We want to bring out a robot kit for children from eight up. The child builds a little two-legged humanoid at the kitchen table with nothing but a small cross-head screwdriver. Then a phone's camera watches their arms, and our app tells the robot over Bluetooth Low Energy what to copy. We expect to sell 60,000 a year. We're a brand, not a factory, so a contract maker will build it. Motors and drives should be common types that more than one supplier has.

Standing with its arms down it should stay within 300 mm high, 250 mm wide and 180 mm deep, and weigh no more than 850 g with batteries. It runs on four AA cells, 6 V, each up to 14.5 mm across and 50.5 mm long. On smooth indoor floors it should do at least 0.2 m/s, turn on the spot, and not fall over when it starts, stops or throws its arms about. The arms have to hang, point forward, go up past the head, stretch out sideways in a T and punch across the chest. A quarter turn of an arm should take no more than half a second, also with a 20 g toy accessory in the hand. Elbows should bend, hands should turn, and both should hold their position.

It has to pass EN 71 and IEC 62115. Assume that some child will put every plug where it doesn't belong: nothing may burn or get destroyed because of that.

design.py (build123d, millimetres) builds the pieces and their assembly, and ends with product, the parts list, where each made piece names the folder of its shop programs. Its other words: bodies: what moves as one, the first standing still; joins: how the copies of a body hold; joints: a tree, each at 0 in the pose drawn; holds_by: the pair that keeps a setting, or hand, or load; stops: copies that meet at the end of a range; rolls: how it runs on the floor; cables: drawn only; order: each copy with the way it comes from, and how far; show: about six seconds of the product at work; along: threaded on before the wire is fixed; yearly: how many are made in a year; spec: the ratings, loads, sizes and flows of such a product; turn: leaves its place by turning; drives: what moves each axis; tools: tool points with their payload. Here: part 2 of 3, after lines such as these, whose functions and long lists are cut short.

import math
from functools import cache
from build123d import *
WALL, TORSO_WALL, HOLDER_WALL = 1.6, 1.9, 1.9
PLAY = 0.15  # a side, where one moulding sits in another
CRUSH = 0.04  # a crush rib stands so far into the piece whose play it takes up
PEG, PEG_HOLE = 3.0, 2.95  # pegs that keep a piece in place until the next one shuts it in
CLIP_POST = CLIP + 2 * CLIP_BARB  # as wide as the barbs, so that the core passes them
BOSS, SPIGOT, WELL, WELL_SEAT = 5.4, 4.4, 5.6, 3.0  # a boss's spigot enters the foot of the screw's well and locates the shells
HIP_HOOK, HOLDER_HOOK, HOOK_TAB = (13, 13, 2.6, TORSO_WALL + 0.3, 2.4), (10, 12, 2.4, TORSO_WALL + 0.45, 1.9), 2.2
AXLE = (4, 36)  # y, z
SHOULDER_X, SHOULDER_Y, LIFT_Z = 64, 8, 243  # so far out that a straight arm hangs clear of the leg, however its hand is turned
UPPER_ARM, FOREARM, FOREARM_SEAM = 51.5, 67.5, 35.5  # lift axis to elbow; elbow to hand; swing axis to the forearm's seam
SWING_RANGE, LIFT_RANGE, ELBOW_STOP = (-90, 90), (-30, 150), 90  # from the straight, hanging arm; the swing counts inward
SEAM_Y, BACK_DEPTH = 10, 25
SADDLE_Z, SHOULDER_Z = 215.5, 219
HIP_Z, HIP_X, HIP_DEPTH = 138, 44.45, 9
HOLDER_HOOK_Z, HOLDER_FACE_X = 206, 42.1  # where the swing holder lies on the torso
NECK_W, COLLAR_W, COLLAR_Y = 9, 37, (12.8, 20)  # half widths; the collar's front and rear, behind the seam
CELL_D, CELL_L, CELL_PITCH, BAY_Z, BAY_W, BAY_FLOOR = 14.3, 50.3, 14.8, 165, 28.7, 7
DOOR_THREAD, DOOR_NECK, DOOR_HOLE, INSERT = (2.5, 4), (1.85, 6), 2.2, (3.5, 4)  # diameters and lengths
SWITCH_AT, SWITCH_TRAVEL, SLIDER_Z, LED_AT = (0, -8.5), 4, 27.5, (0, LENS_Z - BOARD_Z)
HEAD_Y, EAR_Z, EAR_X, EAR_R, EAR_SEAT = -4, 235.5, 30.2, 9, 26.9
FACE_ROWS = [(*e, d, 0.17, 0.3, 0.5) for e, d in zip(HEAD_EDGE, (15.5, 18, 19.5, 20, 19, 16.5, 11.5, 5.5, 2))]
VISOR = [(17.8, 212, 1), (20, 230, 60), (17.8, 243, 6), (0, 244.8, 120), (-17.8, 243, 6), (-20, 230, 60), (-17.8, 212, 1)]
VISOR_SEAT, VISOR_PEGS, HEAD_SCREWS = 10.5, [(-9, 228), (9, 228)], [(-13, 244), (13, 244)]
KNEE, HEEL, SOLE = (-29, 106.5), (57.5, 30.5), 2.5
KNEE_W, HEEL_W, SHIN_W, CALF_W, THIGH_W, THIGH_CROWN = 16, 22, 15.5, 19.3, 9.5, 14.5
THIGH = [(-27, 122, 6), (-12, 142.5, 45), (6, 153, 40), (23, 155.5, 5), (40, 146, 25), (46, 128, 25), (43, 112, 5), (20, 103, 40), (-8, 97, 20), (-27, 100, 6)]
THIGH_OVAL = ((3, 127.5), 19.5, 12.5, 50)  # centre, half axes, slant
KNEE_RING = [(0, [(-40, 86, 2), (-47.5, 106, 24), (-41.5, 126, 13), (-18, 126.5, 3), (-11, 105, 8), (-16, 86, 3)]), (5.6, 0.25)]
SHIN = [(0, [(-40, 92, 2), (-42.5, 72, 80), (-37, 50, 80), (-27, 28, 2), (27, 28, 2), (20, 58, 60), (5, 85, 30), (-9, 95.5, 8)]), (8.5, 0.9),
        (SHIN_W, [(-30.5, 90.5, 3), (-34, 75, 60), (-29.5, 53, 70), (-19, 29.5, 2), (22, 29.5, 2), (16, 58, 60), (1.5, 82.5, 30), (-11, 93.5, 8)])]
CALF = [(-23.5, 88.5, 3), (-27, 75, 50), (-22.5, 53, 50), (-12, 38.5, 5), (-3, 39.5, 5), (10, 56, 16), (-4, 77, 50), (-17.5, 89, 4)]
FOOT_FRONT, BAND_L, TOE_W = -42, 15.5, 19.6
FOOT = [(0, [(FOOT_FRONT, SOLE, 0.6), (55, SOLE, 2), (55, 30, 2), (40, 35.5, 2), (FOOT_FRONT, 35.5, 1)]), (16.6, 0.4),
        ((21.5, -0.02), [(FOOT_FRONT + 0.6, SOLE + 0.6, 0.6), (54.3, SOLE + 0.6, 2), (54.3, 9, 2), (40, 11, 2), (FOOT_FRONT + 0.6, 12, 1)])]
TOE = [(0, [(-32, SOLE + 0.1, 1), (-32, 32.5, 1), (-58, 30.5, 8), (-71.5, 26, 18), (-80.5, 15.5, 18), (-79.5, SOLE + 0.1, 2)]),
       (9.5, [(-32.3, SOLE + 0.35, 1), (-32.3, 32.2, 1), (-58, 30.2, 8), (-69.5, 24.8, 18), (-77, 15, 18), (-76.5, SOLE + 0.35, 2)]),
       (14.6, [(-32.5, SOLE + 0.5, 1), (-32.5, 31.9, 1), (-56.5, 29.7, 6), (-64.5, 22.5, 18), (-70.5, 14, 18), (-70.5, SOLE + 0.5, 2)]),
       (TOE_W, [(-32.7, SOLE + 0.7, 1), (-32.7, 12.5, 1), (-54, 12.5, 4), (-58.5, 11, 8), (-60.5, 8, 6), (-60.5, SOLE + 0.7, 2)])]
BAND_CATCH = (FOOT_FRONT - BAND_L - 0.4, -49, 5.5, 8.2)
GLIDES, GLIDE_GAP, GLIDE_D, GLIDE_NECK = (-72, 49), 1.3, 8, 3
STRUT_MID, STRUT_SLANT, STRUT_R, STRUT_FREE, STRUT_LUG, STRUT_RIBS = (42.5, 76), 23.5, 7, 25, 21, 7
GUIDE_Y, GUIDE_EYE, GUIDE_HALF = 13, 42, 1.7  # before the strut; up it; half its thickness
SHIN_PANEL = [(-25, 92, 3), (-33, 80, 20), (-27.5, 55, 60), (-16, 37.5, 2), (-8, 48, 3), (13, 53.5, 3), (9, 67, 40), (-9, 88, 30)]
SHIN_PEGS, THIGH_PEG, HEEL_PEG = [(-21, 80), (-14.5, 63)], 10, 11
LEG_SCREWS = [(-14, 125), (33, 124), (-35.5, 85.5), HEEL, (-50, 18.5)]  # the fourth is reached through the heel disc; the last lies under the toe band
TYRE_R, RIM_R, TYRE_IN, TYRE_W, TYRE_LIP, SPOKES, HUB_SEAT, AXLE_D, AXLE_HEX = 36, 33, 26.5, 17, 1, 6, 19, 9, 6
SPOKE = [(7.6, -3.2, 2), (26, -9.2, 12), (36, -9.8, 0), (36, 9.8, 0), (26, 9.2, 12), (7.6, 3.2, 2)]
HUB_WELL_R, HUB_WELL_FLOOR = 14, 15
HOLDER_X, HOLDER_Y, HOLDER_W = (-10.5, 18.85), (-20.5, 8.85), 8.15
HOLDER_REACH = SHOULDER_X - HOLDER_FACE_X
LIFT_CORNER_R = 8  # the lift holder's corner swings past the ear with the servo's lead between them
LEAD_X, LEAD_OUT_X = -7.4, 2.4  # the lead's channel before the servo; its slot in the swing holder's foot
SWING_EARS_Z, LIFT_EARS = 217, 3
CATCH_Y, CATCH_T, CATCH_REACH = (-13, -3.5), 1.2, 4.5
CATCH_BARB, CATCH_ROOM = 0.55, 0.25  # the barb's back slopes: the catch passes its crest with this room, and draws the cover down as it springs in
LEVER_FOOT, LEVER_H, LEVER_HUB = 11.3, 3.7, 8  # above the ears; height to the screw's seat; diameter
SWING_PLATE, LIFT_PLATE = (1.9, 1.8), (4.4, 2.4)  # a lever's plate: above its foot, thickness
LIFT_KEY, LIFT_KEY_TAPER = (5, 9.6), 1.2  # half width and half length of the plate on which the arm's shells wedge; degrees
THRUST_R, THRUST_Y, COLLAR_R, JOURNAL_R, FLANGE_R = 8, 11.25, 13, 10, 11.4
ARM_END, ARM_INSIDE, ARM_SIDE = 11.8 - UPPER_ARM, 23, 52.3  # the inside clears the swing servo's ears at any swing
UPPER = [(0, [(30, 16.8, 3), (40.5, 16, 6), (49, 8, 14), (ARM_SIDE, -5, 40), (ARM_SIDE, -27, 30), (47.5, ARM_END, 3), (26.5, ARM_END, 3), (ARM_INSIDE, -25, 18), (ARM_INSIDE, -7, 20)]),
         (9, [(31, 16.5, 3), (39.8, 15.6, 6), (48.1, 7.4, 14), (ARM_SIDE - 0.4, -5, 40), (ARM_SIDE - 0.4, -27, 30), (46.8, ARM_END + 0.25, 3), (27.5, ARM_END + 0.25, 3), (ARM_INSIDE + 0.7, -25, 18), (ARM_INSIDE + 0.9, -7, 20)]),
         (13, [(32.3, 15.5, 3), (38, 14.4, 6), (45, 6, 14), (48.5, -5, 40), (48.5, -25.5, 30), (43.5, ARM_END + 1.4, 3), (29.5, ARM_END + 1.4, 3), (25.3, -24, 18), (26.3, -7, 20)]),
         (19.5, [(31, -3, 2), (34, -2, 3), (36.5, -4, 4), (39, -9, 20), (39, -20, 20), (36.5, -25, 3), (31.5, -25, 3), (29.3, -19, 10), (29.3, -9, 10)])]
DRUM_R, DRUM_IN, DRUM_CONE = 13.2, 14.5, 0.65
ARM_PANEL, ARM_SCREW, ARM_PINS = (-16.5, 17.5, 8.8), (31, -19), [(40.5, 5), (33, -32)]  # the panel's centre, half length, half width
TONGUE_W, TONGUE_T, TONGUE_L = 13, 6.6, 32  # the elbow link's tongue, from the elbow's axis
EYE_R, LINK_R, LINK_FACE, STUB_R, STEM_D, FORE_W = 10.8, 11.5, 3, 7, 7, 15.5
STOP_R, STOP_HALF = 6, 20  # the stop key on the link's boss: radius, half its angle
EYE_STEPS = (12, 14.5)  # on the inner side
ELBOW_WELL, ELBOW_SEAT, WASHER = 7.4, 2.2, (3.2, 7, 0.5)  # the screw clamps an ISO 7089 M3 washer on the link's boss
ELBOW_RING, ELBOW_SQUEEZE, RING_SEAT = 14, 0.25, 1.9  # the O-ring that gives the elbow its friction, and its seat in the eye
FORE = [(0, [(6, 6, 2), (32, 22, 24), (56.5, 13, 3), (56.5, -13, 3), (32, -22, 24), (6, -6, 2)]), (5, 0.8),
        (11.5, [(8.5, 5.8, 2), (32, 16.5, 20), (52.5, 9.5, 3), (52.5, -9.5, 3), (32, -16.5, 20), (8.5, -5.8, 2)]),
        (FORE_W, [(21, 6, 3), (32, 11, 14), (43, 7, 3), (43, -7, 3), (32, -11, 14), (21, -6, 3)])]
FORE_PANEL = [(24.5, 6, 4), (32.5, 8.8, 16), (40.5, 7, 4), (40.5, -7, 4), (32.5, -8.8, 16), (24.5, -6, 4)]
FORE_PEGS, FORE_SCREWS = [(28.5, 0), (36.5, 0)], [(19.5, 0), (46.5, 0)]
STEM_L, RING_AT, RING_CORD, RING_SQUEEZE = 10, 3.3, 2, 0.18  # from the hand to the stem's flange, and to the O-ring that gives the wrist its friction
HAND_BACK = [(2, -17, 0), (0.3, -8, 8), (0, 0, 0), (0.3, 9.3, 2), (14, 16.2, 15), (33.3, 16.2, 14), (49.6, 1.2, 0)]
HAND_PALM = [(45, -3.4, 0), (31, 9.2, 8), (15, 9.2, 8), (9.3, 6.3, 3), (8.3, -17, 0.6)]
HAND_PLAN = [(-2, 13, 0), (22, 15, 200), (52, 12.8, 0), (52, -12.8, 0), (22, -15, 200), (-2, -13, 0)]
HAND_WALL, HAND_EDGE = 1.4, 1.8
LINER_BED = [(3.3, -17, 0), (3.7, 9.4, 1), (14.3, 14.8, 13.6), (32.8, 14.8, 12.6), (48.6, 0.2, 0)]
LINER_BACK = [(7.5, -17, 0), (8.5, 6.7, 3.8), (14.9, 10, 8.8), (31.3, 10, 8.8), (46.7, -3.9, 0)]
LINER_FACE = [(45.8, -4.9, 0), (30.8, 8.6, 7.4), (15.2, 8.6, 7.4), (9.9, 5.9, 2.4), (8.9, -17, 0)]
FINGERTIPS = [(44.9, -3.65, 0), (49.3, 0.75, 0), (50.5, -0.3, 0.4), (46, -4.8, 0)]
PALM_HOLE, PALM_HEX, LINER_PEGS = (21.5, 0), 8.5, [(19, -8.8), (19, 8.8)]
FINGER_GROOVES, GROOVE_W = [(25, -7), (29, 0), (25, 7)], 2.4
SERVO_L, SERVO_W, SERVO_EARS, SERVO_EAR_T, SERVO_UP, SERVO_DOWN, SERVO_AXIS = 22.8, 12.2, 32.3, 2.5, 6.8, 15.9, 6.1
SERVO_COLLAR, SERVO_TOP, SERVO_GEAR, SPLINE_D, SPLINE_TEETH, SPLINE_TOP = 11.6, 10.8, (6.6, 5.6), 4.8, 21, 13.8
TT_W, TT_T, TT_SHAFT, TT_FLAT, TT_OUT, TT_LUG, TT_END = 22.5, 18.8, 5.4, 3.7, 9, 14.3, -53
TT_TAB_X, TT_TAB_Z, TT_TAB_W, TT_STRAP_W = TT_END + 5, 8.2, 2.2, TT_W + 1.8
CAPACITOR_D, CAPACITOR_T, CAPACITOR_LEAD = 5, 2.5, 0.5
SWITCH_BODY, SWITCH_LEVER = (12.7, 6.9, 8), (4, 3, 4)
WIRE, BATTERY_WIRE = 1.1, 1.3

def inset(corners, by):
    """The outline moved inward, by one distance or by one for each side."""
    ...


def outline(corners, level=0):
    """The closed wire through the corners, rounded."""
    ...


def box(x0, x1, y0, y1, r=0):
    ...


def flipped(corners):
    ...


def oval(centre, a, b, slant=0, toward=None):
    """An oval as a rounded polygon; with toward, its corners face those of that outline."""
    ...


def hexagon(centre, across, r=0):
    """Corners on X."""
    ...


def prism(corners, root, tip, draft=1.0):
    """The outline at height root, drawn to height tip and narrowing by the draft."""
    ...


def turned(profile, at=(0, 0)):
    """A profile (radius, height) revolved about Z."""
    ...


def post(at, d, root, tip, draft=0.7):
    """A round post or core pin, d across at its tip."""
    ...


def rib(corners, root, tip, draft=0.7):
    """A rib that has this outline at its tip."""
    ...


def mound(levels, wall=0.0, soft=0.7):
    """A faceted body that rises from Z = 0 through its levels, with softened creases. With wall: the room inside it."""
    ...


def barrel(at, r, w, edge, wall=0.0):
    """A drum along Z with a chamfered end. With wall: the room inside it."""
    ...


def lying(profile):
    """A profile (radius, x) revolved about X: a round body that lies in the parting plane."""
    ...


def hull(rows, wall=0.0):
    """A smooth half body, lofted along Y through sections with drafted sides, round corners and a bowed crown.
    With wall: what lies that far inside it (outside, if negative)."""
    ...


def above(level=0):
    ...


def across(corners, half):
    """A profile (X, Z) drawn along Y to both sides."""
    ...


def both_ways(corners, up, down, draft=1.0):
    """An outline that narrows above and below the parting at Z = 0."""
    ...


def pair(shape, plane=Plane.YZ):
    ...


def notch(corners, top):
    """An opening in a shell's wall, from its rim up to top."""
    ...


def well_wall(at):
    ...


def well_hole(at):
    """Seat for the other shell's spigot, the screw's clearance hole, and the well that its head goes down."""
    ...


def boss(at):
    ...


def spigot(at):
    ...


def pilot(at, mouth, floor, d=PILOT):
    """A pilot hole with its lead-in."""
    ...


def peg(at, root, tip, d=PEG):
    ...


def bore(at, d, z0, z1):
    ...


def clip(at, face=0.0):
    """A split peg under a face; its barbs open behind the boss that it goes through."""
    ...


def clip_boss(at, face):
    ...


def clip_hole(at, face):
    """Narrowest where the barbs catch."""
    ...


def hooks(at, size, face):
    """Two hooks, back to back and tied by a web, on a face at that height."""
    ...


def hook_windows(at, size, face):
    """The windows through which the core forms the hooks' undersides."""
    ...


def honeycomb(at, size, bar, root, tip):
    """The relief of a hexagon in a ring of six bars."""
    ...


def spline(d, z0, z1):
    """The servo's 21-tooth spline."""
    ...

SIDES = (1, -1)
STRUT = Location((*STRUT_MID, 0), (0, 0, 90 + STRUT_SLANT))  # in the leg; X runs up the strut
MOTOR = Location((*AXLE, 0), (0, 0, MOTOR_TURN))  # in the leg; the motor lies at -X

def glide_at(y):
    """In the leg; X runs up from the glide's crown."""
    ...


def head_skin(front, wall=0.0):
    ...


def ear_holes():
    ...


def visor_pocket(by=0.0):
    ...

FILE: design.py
def head_shell(front):
    with BuildPart() as room:
        add(head_skin(front, WALL))
        add(pair(rib(box(19.5, EAR_SEAT - 0.2, EAR_Z - 0.6, EAR_Z + 0.6), 30, 0.5)), mode=Mode.SUBTRACT)  # behind the ear discs
        add([boss(p) if front else well_wall(p) for p in HEAD_SCREWS], mode=Mode.SUBTRACT)
        if front:
            add(visor_pocket(WALL), mode=Mode.SUBTRACT)
            add([clip_boss(p, VISOR_SEAT) for p in VISOR_PEGS], mode=Mode.SUBTRACT)
    with BuildPart() as shell:
        add(head_skin(front))
        add([room.part, *ear_holes()], mode=Mode.SUBTRACT)
    return shell.part


def make_head_front():
    with BuildPart() as shell:
        add(head_shell(True))
        add([visor_pocket(), *(clip_hole(p, VISOR_SEAT) for p in VISOR_PEGS)], mode=Mode.SUBTRACT)
        add([spigot(p) for p in HEAD_SCREWS])
        add([pilot(p, -1.2, 8) for p in HEAD_SCREWS], mode=Mode.SUBTRACT)
    return shell.part


def make_head_back():
    under = SADDLE_Z - TORSO_WALL - 0.35
    neck = [(NECK_W - 1.9, SADDLE_Z + 1, 0), (NECK_W - 1.9, under - 1.9, 0), (NECK_W + 3, under - 1.9, 0), (NECK_W + 3, under, 0), (NECK_W, under, 0), (NECK_W, SADDLE_Z + 1, 0)]
    with BuildPart() as shell:
        add(head_shell(False))
        add(pair(prism(neck, 0, SEAM_Y - HEAD_Y - PLAY, 0.7)))  # slides into the torso's top
        add([well_hole(p) for p in HEAD_SCREWS], mode=Mode.SUBTRACT)
    return shell.part


def visor_body(wall=0.0):
    return prism(inset(VISOR, PLAY + wall), VISOR_SEAT - bool(wall), 25) & hull(FACE_ROWS, wall - 0.3) & prism(box(-30, 30, SADDLE_Z + 0.1 + wall, 260), 0, 30, 0.7)


def make_visor():
    with BuildPart() as room:
        add(visor_body(WALL))
        add([post(p, CLIP_POST, 25, VISOR_SEAT) for p in VISOR_PEGS], mode=Mode.SUBTRACT)
    with BuildPart() as visor:
        add(visor_body())
        add(room.part, mode=Mode.SUBTRACT)
        add([leg for p in VISOR_PEGS for leg in clip(p, VISOR_SEAT)])
    return visor.part


def make_ear_disc():
    r = EAR_R - PLAY
    with BuildPart() as disc:
        with BuildSketch(Plane.XZ):
            Polygon((0, 0), (r + 0.8, 0), (r + 0.8, 1.4), (r, 1.4), (r, 3), (r - 0.6, 3.5), (r - 1.5, 3.4), (r - 3, 2.5), (0, 2.5), align=None)
        revolve(axis=Axis.Z)
    return disc.part


# Legs

@cache
def leg_skin(outer, wall=0.0):
    centre, a, b, slant = THIGH_OVAL
    thigh = [(0, THIGH), (THIGH_W - outer, 0.3)] + [(THIGH_CROWN, oval(centre, a + 2.2, b + 2.2, slant, THIGH))] * outer
    end = STRUT_FREE / 2 + wall
    sleeve = lying([(0, end - 0.3), (STRUT_R - wall, end), (STRUT_R - wall, 42), (0, 42)]) & above(-bool(wall))
    with BuildPart() as skin:
        for levels in (FOOT, TOE, SHIN if outer else SHIN + [(CALF_W, CALF)], KNEE_RING, thigh):
            add(mound(levels, wall))
        add(barrel(KNEE, 13.3, KNEE_W, 2.6, wall))
        add(barrel(HEEL, 21.5, HEEL_W, 1.8, wall))
        add([STRUT * half for half in pair(sleeve)])
        if outer:
            add(turned([(0, 5), (13.6 - wall, 5), (13.2 - wall, 16 - wall / 2), (8.5 - wall / 2, TYRE_IN - 1.2 - wall), (0, TYRE_IN - 1.2 - wall)], AXLE))
    return skin.part


def spot(place, x, y):
    return tuple((place * Pos(x, y)).position)[:2]


def leg_peg_holes(outer):
    """Where the trims click in: (place, height of the face)."""
    centre, _, _, slant = THIGH_OVAL
    holes = [(KNEE, KNEE_W), *(((HEEL[0] + s * HEEL_PEG, HEEL[1]), HEEL_W) for s in SIDES)]
    return holes + outer * [*((p, SHIN_W) for p in SHIN_PEGS), *((spot(Pos(*centre) * Rot(0, 0, slant), s * THIGH_PEG, 0), THIGH_CROWN) for s in SIDES)]


def leg_windows(outer):
    """Openings that the core forms."""
    cuts = [STRUT * cut for cut in (*pair(prism(box(STRUT_LUG - 2.95, STRUT_LUG + 2.95, -1.9, 1.9), 0, STRUT_R + 1)), *pair(lying([(0, 11), (2.4, 11), (2.4, 15.5), (0, 15.5)])))]
    cuts.append(STRUT * notch(box(30, 38.5, GUIDE_Y - 3.7, GUIDE_Y + 3.7), GUIDE_HALF + WIRE + 0.3))
    cuts.append(prism(box(*BAND_CATCH), TOE_W - 3, TOE_W + 1))
    cuts += [glide_at(y) * lying([(0, 0), (GLIDE_NECK / 2 + 0.1, 0), (GLIDE_NECK / 2 + 0.1, 4), (0, 4)]) for y in GLIDES]
    return cuts + ([post(AXLE, AXLE_D + 0.25, 15, TYRE_IN, 0.6)] if outer else hook_windows((SEAM_Y, HIP_Z), HIP_HOOK, THIGH_W))


@cache
def leg_shell(outer):
    eye, lug = spot(STRUT, GUIDE_EYE, GUIDE_Y), spot(MOTOR, TT_LUG, 0)
    seat = prism(box(-60, 12, -TT_W / 2 - 0.25, TT_W / 2 + 0.25), 2, TT_T / 2 + PLAY)
    with BuildPart() as room:
        add(leg_skin(outer, WALL))
        add([boss(p) if outer else well_wall(p) for p in LEG_SCREWS], mode=Mode.SUBTRACT)
        add([clip_boss(p, face) for p, face in leg_peg_holes(outer)], mode=Mode.SUBTRACT)
        add([MOTOR * (rib(box(x - 0.55, x + 0.55, -15, 15), 25, 3.2) - seat) for x in (-23.5, -18.5 if outer else 4)], mode=Mode.SUBTRACT)  # the gear motor's cradle
        add(post(eye, 4, 20, GUIDE_HALF + (0.05 if outer else PLAY)), mode=Mode.SUBTRACT)
        if not outer:  # ribs behind the hip's hooks
            add([rib(box(y - 0.7, y + 0.7, HIP_Z - 21, HIP_Z + 20), THIGH_W, 0.3) for y in (SEAM_Y + s * (HIP_HOOK[1] / 2 + 1) for s in SIDES)], mode=Mode.SUBTRACT)
        add(post(AXLE, AXLE_D + 3.4, TYRE_IN, TYRE_IN - 6) if outer else post(lug, 3.9, 25, 1.6), mode=Mode.SUBTRACT)
    with BuildPart() as shell:
        add(leg_skin(outer))
        add(room.part, mode=Mode.SUBTRACT)
        add([*leg_windows(outer), *(clip_hole(p, face) for p, face in leg_peg_holes(outer))], mode=Mode.SUBTRACT)
        if outer:
            add([peg(eye, GUIDE_HALF + 0.5, 0.1 - GUIDE_HALF), *(spigot(p) for p in LEG_SCREWS)])
            add([pilot(p, -1.2, depth) for p, depth in zip(LEG_SCREWS, (9, 8.5, 9, 19, 15))], mode=Mode.SUBTRACT)
        else:
            add([peg(lug, 2, -1.6, 2.8), *hooks((SEAM_Y, HIP_Z), HIP_HOOK, THIGH_W)])
            add([calf_seat(), *(well_hole(p) for p in LEG_SCREWS)], mode=Mode.SUBTRACT)
    return shell.part


def calf_seat():
    return prism(inset(CALF, 1.6), CALF_W - 0.35, CALF_W + 1, 0)


def make_left_leg_outer():
    return leg_shell(True)


def make_right_leg_outer():
    return mirror(leg_shell(True), Plane.XY)


def make_right_leg_inner():
    return leg_shell(False)


def make_left_leg_inner():
    return mirror(leg_shell(False), Plane.XY)


def make_thigh_panel():
    with BuildPart() as panel:
        add(mound([(0, oval((0, 0), *THIGH_OVAL[1:3])), (1.2, 0.1), (2.8, 2.2)], soft=0.4))
        add([leg for s in SIDES for leg in clip((s * THIGH_PEG, 0))])
    return panel.part


def shin_panel_body(wall=0.0):
    return mound([(0, SHIN_PANEL), (2.4, 0.3), (6, [(-22.5, 84, 2), (-26.5, 78, 12), (-22, 57, 50), (-16, 46, 2), (-9.5, 52, 4), (6, 56.5, 2), (4, 65, 30), (-11, 81, 20)])], wall, 0.5)


def make_left_shin_panel():
    with BuildPart() as room:
        add(shin_panel_body(WALL))
        add([post(p, CLIP_POST, 8, 0) for p in SHIN_PEGS], mode=Mode.SUBTRACT)
    with BuildPart() as panel:
        add(shin_panel_body())
        add(room.part, mode=Mode.SUBTRACT)
        add([leg for p in SHIN_PEGS for leg in clip(p)])
    return panel.part


def make_right_shin_panel():
    return mirror(make_left_shin_panel(), Plane.XY)


def make_knee_disc():
    with BuildPart() as disc:
        with BuildSketch(Plane.XZ):
            Polygon((0, 0), (9.3, 0), (9.3, 1), (8.9, 1.4), (7.6, 1.4), (7.2, 1), (5.4, 1), (4.6, 2), (0, 2), align=None)
        revolve(axis=Axis.Z)
        add(clip((0, 0)))
    return disc.part


def make_heel_disc():
    """Dished, with two slots; a driver reaches the leg's screw through its middle."""
    with BuildPart() as disc:
        with BuildSketch(Plane.XZ):
            Polygon((3.3, 0), (4.7, 0), (4.8, 2.4), (6.9, 2.4), (10.4, 3.4), (16, 0), (17.8, 0), (17.7, 1.1), (11.4, 5), (10, 5), (6.7, 4), (3.7, 4), (3.35, 3.7), align=None)
        revolve(axis=Axis.Z)
        add(pair(prism(box(-2.2, 2.2, 7.7, 8.8), 6, 3.9), Plane.XZ), mode=Mode.SUBTRACT)
        add([post((s * HEEL_PEG, 0), CLIP_POST, 3.6, 0) for s in SIDES])
        add([leg for s in SIDES for leg in clip((s * HEEL_PEG, 0))])
    return disc.part


def band_section(top, crown, side):
    half = [(side, 0, 0), (side - 0.3, 14, 25), (crown, top, 1)]
    return half + flipped(half)[::-1]


def band_barbs():
    low, high = BAND_CATCH[2] + 0.3, BAND_CATCH[3] - 0.25
    barb = [(TOE_W + 0.7, low - 0.2, 0), (TOE_W + 0.7, high, 0), (TOE_W - 0.7, high, 0), (TOE_W - 0.7, high - 0.7, 0)]
    return pair(prism(barb, FOOT_FRONT - BAND_CATCH[1] + 0.1, BAND_L, -0.6))


def band_room(by=0.0, over=1.0):
    return Solid.make_loft([outline(band_section(32.1 + by, 15 + by, TOE_W + 0.45 + by), -over), outline(band_section(30.7 + by, 14.7 + by, TOE_W + 0.2 + by), BAND_L + over)], ruled=True)


def make_toe_band():
    """Z runs forward from the front of the foot. It comes down over the toe and clicks into a window on each side; spread by its two ends, it lifts off again."""
    with BuildPart() as band:
        add(Solid.make_loft([outline(band_section(*size), z) for size, z in (((35.7, 17.2, 22.7), 0), ((33.6, 17.2, 22), BAND_L - 0.5), ((33.1, 16.8, 21.6), BAND_L))], ruled=True))
        add(prism(box(-30, 30, SOLE + 0.1, 50), -1, 20), mode=Mode.INTERSECT)
        add(band_room(), mode=Mode.SUBTRACT)
        add(band_barbs())
    return band.part


def make_glide():
    """A slippery button along X; the leg's shells close round its neck."""
    r, neck, sole = GLIDE_D / 2, GLIDE_NECK / 2, SOLE - GLIDE_GAP
    inside = sole + WALL + 0.25
    with BuildPart() as glide:
        with BuildSketch():
            with BuildLine():
                Polyline((0.4, r), (sole - 0.05, r), (sole, neck), (inside, neck), (inside + 0.05, 3), (inside + 1, 3), (inside + 1.1, 0), (0, 0))
                TangentArc((0, 0), (0.4, r), tangent=(0.02, 1))
            make_face()
        revolve(axis=Axis.X)
    return glide.part


def make_strut():
    """A mock coil spring; a lug at each end shows in the windows of its sleeves."""
    pitch, core, end = (STRUT_FREE - 0.6) / STRUT_RIBS, 2.2, STRUT_LUG + 2
    coil = [(core, -1.1), (STRUT_R - 1, -0.95), (STRUT_R - 0.3, -0.4), (STRUT_R - 0.3, 0.4), (STRUT_R - 1, 0.95), (core, 1.1)]
    with BuildPart() as strut:
        add(lying([(0, -end), (core, -end), *((r, x + (k - (STRUT_RIBS - 1) / 2) * pitch) for k in range(STRUT_RIBS) for r, x in coil), (core, end), (0, end)]))
        add(both_ways(box(-STRUT_FREE / 2 + 2, STRUT_FREE / 2 - 2, -5.2, 5.2), 0.8, 0.8))
        add(pair(both_ways(box(STRUT_LUG - 2.8, STRUT_LUG + 2.8, -1.75, 1.75), STRUT_R - 0.2, STRUT_R - 0.2)))
    return strut.part


def make_wire_guide():
    """Hangs on a peg between the thigh's shells; a motor wire is pinched between the pins on each face, and so relieved."""
    with BuildPart() as guide:
        add(both_ways(box(7, GUIDE_EYE + 3.5, -3.5, 3.5, 2), GUIDE_HALF, GUIDE_HALF))
        add(both_ways(box(15, 20, 3, 7, 1.5), 1, 1))
        add([post((x, s * (WIRE + 2.6) / 2), 2.8, 0, t * (GUIDE_HALF + 2)) for x in (10, 18, 26) for s in SIDES for t in SIDES])
        add(bore((GUIDE_EYE, 0), PEG + 2 * PLAY, -2, 2), mode=Mode.SUBTRACT)
    return guide.part


# Wheels

@cache
def wheel_body(wall=0.0):
    with BuildPart() as dome:
        with BuildSketch(Plane.XZ):
            with BuildLine():
                Polyline((4, 25.7 - wall), (4, 5), (RIM_R - 0.5 - wall, 5), (RIM_R - 0.6 - wall, 16.6 - 0.7 * wall))
                ThreePointArc((RIM_R - 0.6 - wall, 16.6 - 0.7 * wall), (19, 23.6 - 1.1 * wall), (4, 25.7 - wall))
            make_face()
        revolve(axis=Axis.Z)
    spoke = prism(inset(SPOKE, wall), 11 - wall, 27, 4) & (Rot(0, 0, 180) * dome.part)
    rim, brow, floor = (RIM_R - 0.05 - wall, 13.5 - 0.7 * wall), (HUB_WELL_R + 0.5 + wall, 20.5 - 1.2 * wall), HUB_WELL_FLOOR - wall
    with BuildPart() as wheel:
        with BuildSketch(Plane.XZ):
            with BuildLine():
                Polyline(brow, (HUB_WELL_R + wall, floor), (0, floor), (0, -bool(wall)), (RIM_R + 0.1 - wall, -bool(wall)), rim)
                ThreePointArc(rim, (24, 18 - 1.1 * wall), brow)
            make_face()
        revolve(axis=Axis.Z)
        add([spoke.rotate(Axis.Z, 360 / SPOKES * k, transform=True) for k in range(SPOKES)])
    return wheel.part


def hub_bore():
    return prism(hexagon((0, 0), AXLE_HEX + 0.45), -2, HUB_SEAT + 0.5, 0.55)

def make_wheel():
    with BuildPart() as room:
        add(wheel_body(WALL))
        add(post((0, 0), 10, 30, -2), mode=Mode.SUBTRACT)
    with BuildPart() as wheel:
        add(wheel_body())
        add(turned([(RIM_R - 1.75, 11), (RIM_R - 0.07, 11), (RIM_R - 0.15, TYRE_W - 0.2), (RIM_R - 1.55, TYRE_W - 0.2)]))
        add(turned([(0, HUB_WELL_FLOOR - 1), (6.1, HUB_WELL_FLOOR - 1), (5.9, 22), (5.4, 22.5), (0, 22.5)]))
        add(room.part, mode=Mode.SUBTRACT)
        add([hub_bore(), post((0, 0), 8.6, 24, HUB_SEAT)], mode=Mode.SUBTRACT)
    return wheel.part


def make_tyre():
    """Its bore is under size: it is stretched over the rim, behind which its lip keeps it from walking off."""
    with BuildPart() as tyre:
        with BuildSketch(Plane.XZ) as section:
            Polygon((RIM_R - 0.65, 0), (RIM_R - 1.8, 0), (RIM_R - 1.8, -TYRE_LIP), (TYRE_R, -TYRE_LIP), (TYRE_R - 0.17, TYRE_W), (RIM_R - 0.48, TYRE_W), align=None)
            fillet(section.vertices().sort_by(Axis.X)[-2:], 0.8)
        revolve(axis=Axis.Z)
    return tyre.part


def shaft_socket(by=0.0):
    """For the gear motor's shaft, 5.4 with two flats 3.7 apart."""
    flats = prism(box(-TT_FLAT / 2 - by, TT_FLAT / 2 + by, -5, 5), -30, 60, 0)
    return bore((0, 0), TT_SHAFT + 2 * by, 0, TT_T / 2 + TT_OUT + 4 * by) & flats


def axle_core():
    """The axle's hollow, along X: the shaft's socket, and a core up the shank."""
    return Rot(0, 90, 0) * (shaft_socket(0.04) + post((0, 0), 3, 18, TYRE_IN + HUB_SEAT - 13))


def make_axle():
    """X runs out from the leg's seam. It runs in the shell's bore, is kept in by its flange, and clicks into the wheel."""
    r, seat = AXLE_D / 2, TYRE_IN + HUB_SEAT + 0.1
    with BuildPart() as axle:
        add(lying([(0, 10.2), (r, 10.3), (r, 18.5), (r + 1.6, 18.6), (r + 1.6, TYRE_IN - 6.3), (r, TYRE_IN - 6.2), (r, TYRE_IN - 0.4), (r - 0.3, TYRE_IN - 0.1), (0, TYRE_IN)]))
        add(Rot(0, 90, 0) * Rot(0, 0, 90) * prism(hexagon((0, 0), AXLE_HEX + 0.3), TYRE_IN - 1, seat + 1.5, 0.55))
        add(lying([(0, seat), (3.9, seat), (3.9, seat + 0.4), (2.8, seat + 2.6), (0, seat + 2.7)]) & both_ways(box(40, 60, -5, 5), 0.9, 0.9))
        add(both_ways(box(seat - 11, 60, -1.05, 1.05), 4, 4, -1), mode=Mode.SUBTRACT)
        add(axle_core(), mode=Mode.SUBTRACT)
    return axle.part


# Shoulders

@cache
def holder_skin(upper, tub, wall=0.0):
    (front, rear), (foot, top) = HOLDER_X, HOLDER_Y
    bevel = [(14.6, foot, 0.8), (rear, foot + 3.8, 0.8)]  # inside the lift holder's round corner, where the servo's edge lies
    corner = bevel if upper and wall else [(rear, foot, LIFT_CORNER_R if upper else 1)]
    with BuildPart() as skin:
        add(mound([(0, [(front, foot, 1), *corner, (rear, top, 1), (front, top, 1)]), (HOLDER_W, 0.13)], wall, 0.4))
        if tub or not upper:
            add(mound([(0, box(-1.2, 6, foot - 5, foot + 5, 1.6)), (6.5 if tub else 4.5, 0.15)], 0.75 * wall, 0.6))
        if tub and not upper:
            hook = HOLDER_HOOK_Z - SWING_EARS_Z
            add(mound([(0, box(front + 4.9, rear - 7.5, hook - 9, hook + 14, 1)), (HOLDER_REACH, 0.2)], 0.85 * wall, 0))
    return skin.part


def journal():
    """Where the lift holder's neck begins and ends: the end wall of the arm's drum runs between."""
    face = DRUM_IN - LIFT_EARS + DRUM_CONE * JOURNAL_R / (DRUM_R - 0.6)
    return face - PLAY, face + WALL + 0.05 + PLAY


def holder_collar(upper):
    """Round the servo's output: the lift holder's collar, neck and flange, or the ring on which the lift tub runs."""
    top, (near, far) = HOLDER_Y[1], journal()
    if upper:
        ring = [(COLLAR_R, top - 0.3), (COLLAR_R, near - 0.7), (COLLAR_R - 1, near - 0.05), (JOURNAL_R, near), (JOURNAL_R, far), (FLANGE_R, far + 0.07), (FLANGE_R, far + 1.4), (0, far + 1.75)]
    else:
        ring = [(THRUST_R, top - 0.3), (THRUST_R, THRUST_Y - 0.35), (THRUST_R - 0.3, THRUST_Y - 0.05), (0, THRUST_Y + 0.2)]
    return Rot(0, 0, 90) * lying([(0, top - 0.6), *ring]) & above()


def holder_windows(upper, tub):
    """Openings that the core forms: for the servo's ears, its gear covers and its lead."""
    front, foot, end = HOLDER_X[0], HOLDER_Y[0], SERVO_TOP + PLAY if upper else THRUST_Y + 1
    cuts = [notch(box(x - 2.6, x + 2.6, -PLAY - 0.1, SERVO_EAR_T + PLAY + 0.1), SERVO_W / 2 + PLAY) for x in HOLDER_X]
    cuts += [Pos(x, 0) * Rot(0, 0, 90) * lying([(0, 6), (d / 2 + PLAY, 6), (d / 2 + PLAY, end), (0, end + 0.1)]) for x, d in ((0, SERVO_COLLAR), SERVO_GEAR)]
    if upper:
        cuts.append(Rot(0, 0, 90) * lying([(0, end - 0.5), (JOURNAL_R - 1.8, end - 0.2), (JOURNAL_R - 1.8, 17), (0, 17)]))
        cuts.append(notch(box(-FLANGE_R - 1, 0.7 - FLANGE_R, journal()[1] - 0.5, 17), 0.6))  # the mark for the lift lever's arrow
        return cuts + [notch(box(front - 1, LEAD_X + 1.2, foot - 1, foot + 3), 4.3)]
    cuts.append(notch(box(LEAD_OUT_X - 0.75, LEAD_OUT_X + 0.75, foot - 6, foot - 3), 1.5 * WIRE + 0.25))
    return cuts + (hook_windows(holder_hooks(), HOLDER_HOOK, HOLDER_REACH) if tub else [])


def servo_ribs():
    """Crush ribs and pips that hold the servo on all six sides; the front ribs keep the lead's channel open"""
    (front, rear), (foot, top), floor = HOLDER_X, HOLDER_Y, HOLDER_W - HOLDER_WALL
    ribs = [box(front + 1, CRUSH - SERVO_AXIS, y - 0.6, y + 0.6) for y in (-7.4, 5)] + [box(SERVO_L - SERVO_AXIS - CRUSH, rear - 1, y - 0.6, y + 0.6) for y in (-13, 5)]
    ribs += [box(11, 12.2, foot + 1, CRUSH - SERVO_DOWN), box(11, 12.2, SERVO_UP - CRUSH, top - 1)]
    return [prism(corners, floor + 0.1, 0.8, 0.5) for corners in ribs] + [post((x, y), 1.2, floor + 0.3, SERVO_W / 2 - CRUSH, 20) for x in (-4.9, 14.5) for y in (-13.5, 3.2)]


def swing_frame():
    """Under the lift tub: it runs on the swing holder's collar, and four of its ribs wedge on the swing lever."""
    front, axis, half, key = HOLDER_X[0] + 0.4, -LIFT_EARS, THRUST_R - 0.3, LEVER_HUB / 2
    walls = [box(s * (half - 1.4), s * half, axis - 9, axis + half - 0.1) for s in SIDES] + [box(front, 12, axis + half - 1.4, axis + half)]
    keys = [box(x0, x1, axis - 9.1, axis - 7.7) for x0, x1 in ((front, -key), (key, 12))] + [box(s * key, s * (half - 0.5), axis + 3, axis + 4.2) for s in SIDES]
    return [rib(corners, HOLDER_W - 0.5, LIFT_Z - SWING_EARS_Z - THRUST_Y - 0.1) for corners in walls + keys]


def holder_hooks():
    return SEAM_Y - SHOULDER_Y, HOLDER_HOOK_Z - SWING_EARS_Z


def at_both_ends(shape):
    """A feature drawn outside X = 0, on each end wall of a holder."""
    return [Pos(HOLDER_X[1]) * shape, Pos(HOLDER_X[0]) * shape.mirror(Plane.YZ)]


def catch_window(by=0.0):
    return prism(box(-0.02, 3, CATCH_Y[0] + 1.8, CATCH_Y[1] - 1.8), -CATCH_REACH - by, 6, -0.7)


@cache
def holder_half(upper, tub):
    """The tub is on the torso's side or below; the cover clicks into its two catches."""
    (front, rear), (foot, top), (low, high) = HOLDER_X, HOLDER_Y, CATCH_Y
    with BuildPart() as half:
        add(holder_skin(upper, tub))
        add(holder_collar(upper))
        add(at_both_ends(prism(box(-1, 1.7, 4, 6), 0, 2.6) + prism(box(-1, 0.9, 5, 8.3), 0, 2.2)))
        if tub:
            loop = prism(box(-1, CATCH_T + 0.05, low, high, 0), 0, 4.5) + prism(box(0.05, CATCH_T + 0.05, low, high), 0, -CATCH_REACH - 1.7, 0.7)
            add(at_both_ends(loop - catch_window()))
        else:
            barb = [(-CATCH_BARB, 0, 0), (0, 0, 0), (CATCH_BARB, CATCH_REACH - 1, 0), (CATCH_BARB, CATCH_REACH - CATCH_ROOM, 0), (-CATCH_BARB, CATCH_REACH + CATCH_ROOM, 0)]
            add(at_both_ends(Pos(0, (low + high) / 2) * across(barb, 2.6)))
            add(honeycomb(((front + rear) / 2, (foot + top) / 2), 19, 2, HOLDER_W - 0.2, HOLDER_W + 0.45))
        if tub and upper:
            seat = LIFT_Z - SWING_EARS_Z - LEVER_FOOT - LEVER_H
            add(swing_frame())
            add(post((0, -LIFT_EARS), 7.2, HOLDER_W - 0.5, seat))
            add(post((0, -LIFT_EARS), 4.5, 4, seat - 1.6) + bore((0, -LIFT_EARS), 2.3, 4, 15), mode=Mode.SUBTRACT)
        if tub and not upper:
            add([rib(box(front + 0.4, rear - 4, y, y + 1.4), HOLDER_W - 0.5, HOLDER_REACH) for y in (foot + 5, 5.5)])
            add(rib(box(-0.5, 0.5, 6, 7.7), HOLDER_W - 0.5, HOLDER_REACH - 0.3))  # the mark for the swing lever's arrow
        add(holder_skin(upper, tub, HOLDER_WALL), mode=Mode.SUBTRACT)
        add(holder_windows(upper, tub), mode=Mode.SUBTRACT)
        add(servo_ribs())
        if tub and not upper:
            add(hooks(holder_hooks(), HOLDER_HOOK, HOLDER_REACH))
    return half.part


def make_left_swing_cover():
    return holder_half(False, False)


def make_right_swing_cover():
    return mirror(holder_half(False, False), Plane.XY)


def make_right_swing_tub():
    return holder_half(False, True)


def make_left_swing_tub():
    return mirror(holder_half(False, True), Plane.XY)


def make_right_lift_cover():
    return holder_half(True, False)


def make_left_lift_cover():
    return mirror(holder_half(True, False), Plane.XY)


def make_left_lift_tub():
    return holder_half(True, True)


def make_right_lift_tub():
    return mirror(holder_half(True, True), Plane.XY)


def lever(plate, foot, thick, arrow):
    """A plate on a splined hub; Z = 0 is the plate's underside. It goes on with its arrow at the holder's mark, while the board holds the servo there."""
    with BuildPart() as part:
        add(prism(plate, 0, thick, 0))
        add(post((0, 0), LEVER_HUB - 0.2, 0.5, -foot))
        add(spline(SPLINE_D - 0.04, -foot - 1, SPLINE_TOP - LEVER_FOOT - foot), mode=Mode.SUBTRACT)
        add([bore((0, 0), 2.2, -foot, thick), post((0, 0), 4.5, thick + 1, LEVER_H - foot)], mode=Mode.SUBTRACT)
        add(prism([(arrow, 0, 0), (arrow - 1.6, 1, 0), (arrow - 1.6, -1, 0)], thick + 0.1, thick - 0.3), mode=Mode.SUBTRACT)
    return part.part


def make_swing_lever():
    """Its arrow points at the head, with the servo in the middle of its travel."""
    with BuildPart() as part:
        add(lever(box(-5.8, 16.5, -LEVER_HUB / 2, LEVER_HUB / 2, 1.5), *SWING_PLATE, 11))
        add(rib(box(14.3, 16, -3.5, 3.5, 0.5), 1, 4.2))
    return part.part


def make_lift_lever():
    """Its arrow points ahead, with the servo at the level arm. Turned end for end it halves the spline's step."""
    wide, long = LIFT_KEY
    tip = wide - long * math.tan(math.radians(LIFT_KEY_TAPER))
    half = [(tip, -long, 1.2), (wide, 0, 0), (tip, long, 1.2)]
    return lever(half + flipped(half)[::-1], *LIFT_PLATE, wide - 0.6)


# Arms

@cache
def upper_arm_skin(wall=0.0):
    drum = lying([(0, DRUM_IN + wall), (DRUM_R - 0.6 - 0.8 * wall, DRUM_IN + DRUM_CONE + wall), (DRUM_R - wall, DRUM_IN + DRUM_CONE + 0.6 + 0.8 * wall), (DRUM_R - wall, 34), (0, 34)])
    with BuildPart() as skin:
        add(mound(UPPER, wall, 1.0))
        add(drum & above(-bool(wall)))
    return skin.part


def tongue_room(y0, y1):
    link = FOREARM_SEAM + LINK_FACE
    return notch(box(link - 0.2, link + TONGUE_T + 0.2, y0, y1), TONGUE_W / 2 + 0.1)


def upper_arm_windows():
    """Openings that the core forms: for the lift holder's neck, the panel's lug and the elbow link's tongue."""
    return [lying([(0, DRUM_IN - 1), (JOURNAL_R + PLAY, DRUM_IN - 1), (JOURNAL_R + PLAY, DRUM_IN + 3), (0, DRUM_IN + 3)]),
            notch(box(ARM_SIDE - 3, ARM_SIDE + 1, ARM_PANEL[0] - 6.1, ARM_PANEL[0] + 6.1), 1.8),
            tongue_room(ARM_END - 1, ARM_END + 3)]


@cache
def upper_arm_shell(front):
    plate, wide, tip = LIFT_EARS + LEVER_FOOT + LIFT_PLATE[0], LIFT_KEY[0] - CRUSH, TONGUE_L - UPPER_ARM
    behind = plate + LIFT_PLATE[1] + 0.4
    pocket = rib(box(plate - 0.1, behind + 1.1, -wide - 1.2, wide + 1.2), 14, 0) - prism(box(plate - 2, behind, -wide, wide), 0, 15, LIFT_KEY_TAPER)
    fork = rib(box(ARM_SCREW[0], ARM_SIDE, tip - 2, tip - 0.8), 22, 0) - tongue_room(tip - 4, tip + 1) - notch(box(ARM_SIDE - 3.6, ARM_SIDE + 1, tip - 4, tip + 1), 1.9)
    with BuildPart() as room:
        add(upper_arm_skin(WALL))
        add(boss(ARM_SCREW) if front else well_wall(ARM_SCREW), mode=Mode.SUBTRACT)
        add([post(p, 5.2 if front else 3.9, 25, 0) for p in ARM_PINS], mode=Mode.SUBTRACT)
        add(pocket, mode=Mode.SUBTRACT)  # the arm's screw wedges it on one end of the lift lever's plate
        add(fork, mode=Mode.SUBTRACT)  # holds the tip of the elbow link's tongue
    with BuildPart() as shell:
        add(upper_arm_skin())
        add([room.part, *upper_arm_windows()], mode=Mode.SUBTRACT)
        if front:
            add(spigot(ARM_SCREW))
            add([pilot(ARM_SCREW, -1.2, 11), *(post(p, 2.35, -1, 11, 0.6) for p in ARM_PINS)], mode=Mode.SUBTRACT)
        else:
            add([peg(p, 0.5, -2.8, 2.4) for p in ARM_PINS])
            add(well_hole(ARM_SCREW), mode=Mode.SUBTRACT)
    return shell.part


def make_left_arm_front():
    return upper_arm_shell(True)


def make_right_arm_front():
    return mirror(upper_arm_shell(True), Plane.XY)


def make_right_arm_back():
    return upper_arm_shell(False)


def make_left_arm_back():
    return mirror(upper_arm_shell(False), Plane.XY)


def make_arm_panel():
    """Lies over the upper arm's seam, whose two shells close on its lug."""
    middle, long, wide = ARM_PANEL
    bed = [(x + 0.15, y, r) for x, y, r in UPPER[0][1][2:6]]
    crown = [(ARM_SIDE - 1.5, ARM_END, 0), (ARM_SIDE + 3.2, middle - 12, 40), (ARM_SIDE + 3.2, middle + 12, 40), (ARM_SIDE - 1, 8, 0)]
    face = Location(Plane((ARM_SIDE - 3, middle, 0), (0, 1, 0), (1, 0, 0)))
    inner = ARM_SIDE - WALL - 0.25
    lug = [(ARM_SIDE + 1, middle + 6, 0), (inner, middle + 6, 0), (inner, middle + 8.5, 0), (inner - 1.5, middle + 8.5, 0)]
    with BuildPart() as panel:
        add(both_ways([(*bed[0][:2], 0), *bed[1:3], (*bed[3][:2], 0), *crown], 10, 10))
        add(face * mound([(0, oval((0, 0), long, wide)), (4.4, 0.1), (7, 2.2)], soft=0), mode=Mode.INTERSECT)
        add(both_ways(lug + [(x, 2 * middle - y, r) for x, y, r in lug[::-1]], 1.7, 1.7))
    return panel.part


def link_body(wall=0.0):
    cap = [(0, -bool(wall)), (LINK_R - wall, -bool(wall)), (LINK_R - 0.2 - wall, 9 - 0.4 * wall), (LINK_R - 1.7 - 0.4 * wall, 10.5 - wall), (6.2 - wall, 10.5 - wall), (6 - wall, 13.2 - wall), (5.2 - wall, 14 - wall), (0, 14 - wall)]
    return turned(cap) + mound([(0, [(-LINK_R - 0.15, -8.5, 1), (0, -11, 0.5), (0, 11, 0.5), (-LINK_R - 0.15, 8.5, 1)]), (8.5, 0.2)], wall, 0.5)


def tongue_slots():
    return pair(prism(box(2 - TONGUE_L, -LINK_R - 0.5, 1.5, 3.7, 1), -1, TONGUE_T - 2.4), Plane.XZ)


def make_elbow_link():
    """Z = 0 is its rim. The upper arm closes on its tongue; the forearm turns on its boss, between the O-ring and the washer."""
    neck, head = -(UPPER_ARM + ARM_END) - WALL - 0.3, TONGUE_W / 2 + 2
    seat, end = RING_SEAT + RING_CORD * (1 - ELBOW_SQUEEZE) - LINK_FACE, -ELBOW_SEAT - LINK_FACE
    key = [(*spot(Rot(0, 0, 180 + turn * STOP_HALF), r, 0), 0) for r, turn in ((STOP_R, -1), (STOP_R, 0), (STOP_R, 1), (2, 1), (2, -1))]
    room = link_body(WALL / 2) + bore((0, 0), ELBOW_RING, -LINK_FACE, 0)
    with BuildPart() as link:
        add(link_body())
        add(link_body(WALL), mode=Mode.SUBTRACT)
        add([prism(box(-TONGUE_L, 0.6 - LINK_R, -TONGUE_W / 2, TONGUE_W / 2), 0, TONGUE_T), prism(box(neck - 1.8, neck, -head, head), 0, 4.2)])
        add(tongue_slots(), mode=Mode.SUBTRACT)
        add(post((0, 0), ELBOW_RING + 3.1, 9.5, seat) - post((0, 0), ELBOW_RING + 0.2, -1, 9.6))  # presses on the O-ring
        add([Rot(0, 0, 90 * k) * rib(box(2, LINK_R - 1, -0.6, 0.6), 13, seat + 0.3) & room for k in range(4)])
        add([rib(key, 13, 0.2 - LINK_FACE) & room, post((0, 0), BOSS, 13, end, 0.55)])
        add(pilot((0, 0), end, 11.5), mode=Mode.SUBTRACT)
    return link.part


@cache
def forearm_skin(outer, wall=0.0):
    stub = STUB_R - wall / WALL * (STUB_R - STEM_D / 2 - RING_CORD * (1 - RING_SQUEEZE))
    with BuildPart() as skin:
        add(mound(FORE, wall, 1.0))
        add(lying([(0, 48), (stub, 48), (stub, FOREARM - 0.4 - wall), (0, FOREARM - 0.1 - wall)]) & above(-bool(wall)))
        if outer:
            add(barrel((0, 0), EYE_R, LINK_FACE + 1, 0.5, wall))
            add(post((0, 0), 2 * (LINK_R + 0.8 + wall), 20, LINK_FACE - 0.2 - wall), mode=Mode.SUBTRACT)
        else:
            add(barrel((0, 0), EYE_R, EYE_STEPS[0], 1.5, wall))
            add(barrel((0, 0), 7.8, EYE_STEPS[1], 1.2, wall))
            add(prism(box(2, 16, wall - 5.8, 5.8 - wall), -bool(wall), 11.3 - wall))
    return skin.part


def forearm_windows(outer):
    """Openings that the core forms: the wrist's bearings, the elbow's bore and the slot of its stop."""
    cuts = [lying([(0, FOREARM - 12), (STEM_D / 2 + 0.1, FOREARM - 12), (STEM_D / 2 + 0.1, FOREARM + 1), (0, FOREARM + 1)])]
    if outer:
        half, low, high = ELBOW_STOP + STOP_HALF + 0.3, 2, STOP_R + 0.15
        track = Solid.revolve(Face(Wire.make_polygon([(low, 0, -1), (high, 0, -1), (high, 0, 4), (low, 0, 4)])), 2 * half, Axis.Z)
        cuts += [Rot(0, 0, 180 - half) * track, bore((0, 0), BOSS + 0.4, -1, 4)]
    return cuts


def ring_seat():
    inner, outer = ELBOW_RING / 2, ELBOW_RING / 2 + 1.3 * RING_CORD
    return turned([(inner, RING_SEAT), (outer, RING_SEAT), (outer + 0.1, 4), (inner - 0.1, 4)])


def forearm_shell(outer):
    with BuildPart() as room:
        add(forearm_skin(outer, WALL))
        add([boss(p) if outer else well_wall(p) for p in FORE_SCREWS], mode=Mode.SUBTRACT)
        add([rib(box(FOREARM - x, FOREARM - x + 1.4, -6.5, 6.5), 8, 0) for x in (STEM_L - 0.3, RING_AT + 2.7)], mode=Mode.SUBTRACT)  # before the stem's flange, and behind its ring
        if outer:
            add([clip_boss(p, FORE_W) for p in FORE_PEGS], mode=Mode.SUBTRACT)
            add(post((0, 0), 2 * (LINK_R + 0.6 + WALL), 20, -2), mode=Mode.SUBTRACT)  # the eye is solid
        else:
            add([post((0, 0), ELBOW_WELL + 2.8, 20, 0), post((0, 0), 12.8, 20, EYE_STEPS[0] - WALL - 0.1)], mode=Mode.SUBTRACT)
    with BuildPart() as shell:
        add(forearm_skin(outer))
        add(room.part, mode=Mode.SUBTRACT)
        add(forearm_windows(outer), mode=Mode.SUBTRACT)
        add(ring_seat() if outer else bore((0, 0), BOSS + 0.4, -1, 4) + post((0, 0), ELBOW_WELL, 20, ELBOW_SEAT), mode=Mode.SUBTRACT)
    return shell.part


def make_forearm_outer():
    with BuildPart() as shell:
        add(forearm_shell(True))
        add([spigot(p) for p in FORE_SCREWS])
        add([*(pilot(p, -1.2, 12) for p in FORE_SCREWS), *(clip_hole(p, FORE_W) for p in FORE_PEGS)], mode=Mode.SUBTRACT)
    return shell.part


def make_forearm_inner():
    with BuildPart() as shell:
        add(forearm_shell(False))
        add([well_hole(p) for p in FORE_SCREWS], mode=Mode.SUBTRACT)
    return shell.part


def make_forearm_panel():
    with BuildPart() as panel:
        add(mound([(0, FORE_PANEL), (1.2, 0.1), (2.3, 1.3)], soft=0.3))
        add([leg for p in FORE_PEGS for leg in clip(p)])
    return panel.part


def under(line, half):
    """All that lies on the palm's side of a line of the hand's profile."""
    (x0, _, _), (x1, z1, _) = line[0], line[-1]
    return across([(x0 - 0.1, -22, 0), *line[1:-1], (x1 + 0.3 * (x1 - line[-2][0]), z1 + 0.3 * (z1 - line[-2][1]), 0), (x1 + 8, -22, 0)], half)


def palm_hole(by=0.0):
    return Pos(*PALM_HOLE) * Rot(0, 0, 30) * prism(hexagon((0, 0), PALM_HEX + 0.2 + 2 * by), 6, 17)


def finger_groove(x, y, by=0.0):
    half = GROOVE_W / 2 + by
    return prism(box(x - by, 56, y - half, y + half, half - 0.05), 0, 17, -2) + prism(box(x - by, 56, y - half, y + half, half - 0.05), 0, -6, 2)


def sunk_back(by=0.0):
    """The floor of the finger grooves, or what lies so far under it."""
    return under([(x - (1.3 + 0.7 * by) * (x > 40), z - (1.4 + 0.7 * by if x > 40 else 1.9 + by), r) for x, z, r in HAND_BACK[3:]], 20)


def liner_room():
    return under(LINER_BED, 20) & prism(inset(HAND_PLAN, HAND_WALL - 0.2), -21, 20, 0.6)


def stem_core():
    return Rot(0, -90, 0) * post((0, 0), STEM_D - 3.6, STEM_L + 3, -1.5)


def make_hand():
    """A rigid C with four fingers and a hexagon socket for the club; the forearm's shells squeeze a ring on its stem."""
    r, bed = STEM_D / 2, LINER_BED[2][1]
    with BuildPart() as hand:
        add(across(HAND_BACK + HAND_PALM, 20))
        add(both_ways(HAND_PLAN, 20, 20), mode=Mode.INTERSECT)
        back = Rot(90, 0, 0) * Wire(outline(HAND_BACK).edges()[:-1])
        fillet([edge for edge in hand.edges() if abs(edge.center().Y) > 10 and back.distance_to((edge.center().X, 0, edge.center().Z)) < 0.01], HAND_EDGE)
        add(liner_room() - [finger_groove(x, y, 1.1) - sunk_back(1.2) for x, y in FINGER_GROOVES], mode=Mode.SUBTRACT)
        add([finger_groove(x, y) - sunk_back() for x, y in FINGER_GROOVES], mode=Mode.SUBTRACT)
        add([peg(p, bed + 0.5, bed - 3.2) for p in LINER_PEGS])
        add([rib(box(x - 1.9, x + 1.9, y - 0.45, y + 0.45), bed + 0.5, bed - 2.7) for x, y in LINER_PEGS])  # keels that bite into the liner
        add(lying([(0, 1), (r, 1), (r, -STEM_L), (r + 0.95, -STEM_L - 0.05), (r + 0.95, -STEM_L - 1.4), (r + 0.6, -STEM_L - 1.8), (0, -STEM_L - 1.9)]))
        add([palm_hole(), stem_core()], mode=Mode.SUBTRACT)
    return hand.part


def make_hand_liner():
    with BuildPart() as hollow:
        add(prism(inset(HAND_PLAN, HAND_WALL + 1.4), LINER_BED[0][1] + HAND_WALL, 20, -0.6))
        add(under(LINER_BACK, 20), mode=Mode.SUBTRACT)
        add([palm_hole(1.2), rib(box(LINER_PEGS[0][0] - 2.5, LINER_PEGS[0][0] + 2.5, -20, 20), 5, 17)], mode=Mode.SUBTRACT)
    with BuildPart() as liner:
        add(across(LINER_BED + LINER_FACE, 20))
        add(prism(inset(HAND_PLAN, HAND_WALL - 0.2 - CRUSH), -21, 20, 0.6), mode=Mode.INTERSECT)  # its sides press on the hand's
        add(hollow.part, mode=Mode.SUBTRACT)
        add(across(FINGERTIPS, 20) & prism(inset(HAND_PLAN, 0.1), -6, 20, 0.6))
        add([finger_groove(47.7, y) for _, y in FINGER_GROOVES], mode=Mode.SUBTRACT)
        add([palm_hole(), *(bore(p, PEG_HOLE, LINER_BED[2][1] - 3.3, 17) for p in LINER_PEGS)], mode=Mode.SUBTRACT)
    return liner.part


# Bought parts

def make_servo_case():
    """The output's axis is Z, from the underside of the ears."""
    middle = SERVO_AXIS - SERVO_L / 2
    with BuildPart() as case:
        with Locations((middle, 0, (SERVO_UP - SERVO_DOWN) / 2)):
            Box(SERVO_L, SERVO_W, SERVO_UP + SERVO_DOWN)
        fillet(case.edges().filter_by(Axis.Z), 0.6)
        with BuildSketch():
            with Locations((middle, 0)):
                RectangleRounded(SERVO_EARS, SERVO_W, 1)
                with GridLocations(27.8, 0, 2, 1):
                    Circle(1, mode=Mode.SUBTRACT)
                with GridLocations(27.8 + 3, 0, 2, 1):
                    Rectangle(3, 1.1, mode=Mode.SUBTRACT)
        extrude(amount=SERVO_EAR_T)
        add([bore((-x, 0), d, SERVO_UP - 1, SERVO_TOP) for x, d in ((0, SERVO_COLLAR), SERVO_GEAR)])
        add(bore((0, 0), SPLINE_D + 0.1, SERVO_TOP - 2, SERVO_TOP + 1), mode=Mode.SUBTRACT)
    return case.part


def make_servo_output():
    with BuildPart() as output:
        add(bore((0, 0), SPLINE_D, SERVO_TOP - 2, SERVO_TOP + 0.4))
        add(spline(SPLINE_D - 0.01, SERVO_TOP, SPLINE_TOP))
        add(bore((0, 0), 2, SPLINE_TOP - 4, SPLINE_TOP + 1), mode=Mode.SUBTRACT)
    return output.part


def make_gearbox():
    """TT gear motor: the shaft is Z, from the middle of the case; the motor lies at -X."""
    with BuildPart() as case:
        with Locations((-7.5, 0, 0)):
            Box(37.6, TT_W, TT_T)
        fillet(case.edges().filter_by(Axis.Z).group_by(Axis.X)[-1], 5)
        fillet(case.edges().filter_by(Axis.Z).group_by(Axis.X)[0], 1.5)
        with BuildSketch():
            with Locations((TT_LUG - 1.5, 0)):
                SlotOverall(8.4, 5.4)
            with Locations((TT_LUG, 0)):
                Circle(1.5, mode=Mode.SUBTRACT)
        extrude(amount=1.5, both=True)
        add([bore((0, 0), 9, 0, TT_T / 2 + 0.4), bore((-11, 0), 4, 0, -TT_T / 2 - 2)])
        with Locations((-16, 0, 0)):
            Box(2, TT_W + 1.6, 3)  # hooks for the strap
        add([bore((-20.5, 8.75 * s), 3, -12, 12) for s in SIDES] + [bore((0, 0), TT_SHAFT + 0.2, -12, 12)], mode=Mode.SUBTRACT)
    return case.part


def make_motor():
    with BuildPart() as motor:
        with BuildSketch(Plane.YZ.offset(-26.3)):
            Circle(10.1)
            Rectangle(21, 15.1, mode=Mode.INTERSECT)
        extrude(amount=TT_END + 29.3)
        with BuildSketch(Plane.YZ.offset(TT_END + 3)):
            Circle(5)
        extrude(amount=-2)
        with Locations((TT_TAB_X, 0, TT_TAB_Z), (TT_TAB_X, 0, -TT_TAB_Z)):
            Box(0.4, TT_TAB_W, 2)  # solder tabs
    return motor.part


def make_motor_capacitor():
    """A ceramic disc across the motor's tabs keeps the brushes' noise off the leads; it lies on the strap"""
    tab, side = -TT_TAB_W / 2, -(TT_STRAP_W + CAPACITOR_T) / 2
    with BuildPart() as capacitor:
        with BuildLine(Plane.YZ.offset(TT_TAB_X)):
            FilletPolyline((tab, TT_TAB_Z), (side, TT_TAB_Z), (side, -TT_TAB_Z), (tab, -TT_TAB_Z), radius=3)
        with BuildSketch(Plane((TT_TAB_X, tab, TT_TAB_Z), z_dir=(0, 1, 0))):
            Circle(CAPACITOR_LEAD / 2)
        sweep()
        with BuildSketch(Plane((TT_TAB_X, side, 0), z_dir=(0, 1, 0))):
            Circle(CAPACITOR_D / 2)
        extrude(amount=CAPACITOR_T / 2, both=True)
    return capacitor.part


def make_motor_strap():
    with BuildPart() as strap:
        with Locations(((TT_END - 14) / 2, 0, 0)):
            Box(-14 - TT_END, TT_STRAP_W, 5.4)
        with Locations((TT_END + 31, 0, 0)):
            Box(60, TT_W + 0.2, 6, mode=Mode.SUBTRACT)
        with Locations((-16, 0, 0)):
            Box(2.4, TT_W + 4, 3.4, mode=Mode.SUBTRACT)
    return strap.part


def make_motor_shaft():
    with BuildPart() as shaft:
        add(shaft_socket())
        Cylinder(TT_SHAFT / 2, TT_T - 1)
    return shaft.part


def make_switch_body():
    (long, wide, high), (a, b, _) = SWITCH_BODY, SWITCH_LEVER
    with BuildPart() as body:
        Box(long, wide, high, align=(Align.CENTER, Align.CENTER, Align.MIN))
        with Locations((0, 0, high)):
            Box(a + SWITCH_TRAVEL + 0.1, b + 0.2, 2, mode=Mode.SUBTRACT)
    return body.part


def make_switch_lever():
    with BuildPart() as part:
        with Locations((0, 0, SWITCH_BODY[2] - 0.95)):
            Box(*SWITCH_LEVER[:2], SWITCH_LEVER[2] + 0.95, align=(Align.CENTER, Align.CENTER, Align.MIN))
    return part.part

def plug_body(size, by, outside):
    """What enters a socket, with its key on top."""
    wide, _, high = size
    return prism(box(-wide / 2 + 0.7 + by, wide / 2 - 0.7 - by, -outside, 4.8), 0.6 + by, high - 0.6 - by, 0) + prism(box(-1.2 + by, 1.2 - by, -outside, 3.5), 2, high - 4 * by, 0)


def socket(size):
    with BuildPart() as part:
        Box(*size, align=(Align.CENTER, Align.MIN, Align.MIN))
        add(plug_body(size, 0, 1), mode=Mode.SUBTRACT)
    return part.part


def plug(size):
    with BuildPart() as part:
        add(plug_body(size, -0.01, 1))
        with Locations((0, 0, 0.2)):
            Box(size[0] - 0.2, 2, size[2] - 0.3, align=(Align.CENTER, Align.MAX, Align.MIN))
    return part.part


def o_ring(d):
    with BuildPart() as ring:
        Torus((d + RING_CORD) / 2, RING_CORD / 2)
    return ring.part


def make_washer():
    with BuildPart() as washer:
        with BuildSketch():
            Circle(WASHER[1] / 2)
            Circle(WASHER[0] / 2, mode=Mode.SUBTRACT)
        extrude(amount=WASHER[2])
    return washer.part


def make_door_insert():
    with BuildPart() as insert:
        with BuildSketch():
            Circle(INSERT[0] / 2)
            Circle(DOOR_THREAD[0] / 2, mode=Mode.SUBTRACT)
        extrude(amount=-INSERT[1])
    return insert.part


def make_cell():
    with BuildPart() as cell:
        Cylinder(CELL_D / 2, CELL_L - 1.2, align=(Align.CENTER, Align.CENTER, Align.MIN))
        chamfer(cell.edges().filter_by(GeomType.CIRCLE), 0.4)
        Cylinder(2.55, CELL_L, align=(Align.CENTER, Align.CENTER, Align.MIN))
    return cell.part


def screw(d, length, head, high, point):
    """A pan head with a cross recess."""
    with BuildPart() as part:
        add(turned([(0, -length), (d / 2 * (0.2 if point > 1 else 0.75), -length), (d / 2, point - length), (d / 2, 0), (head / 2, 0), (head / 2, 0.5 * high), (0.33 * head, high), (0, high)]))
        with Locations((0, 0, high)):
            Box(0.55 * head, 0.13 * head, high, mode=Mode.SUBTRACT)
            Box(0.13 * head, 0.55 * head, high, mode=Mode.SUBTRACT)
    return part.part
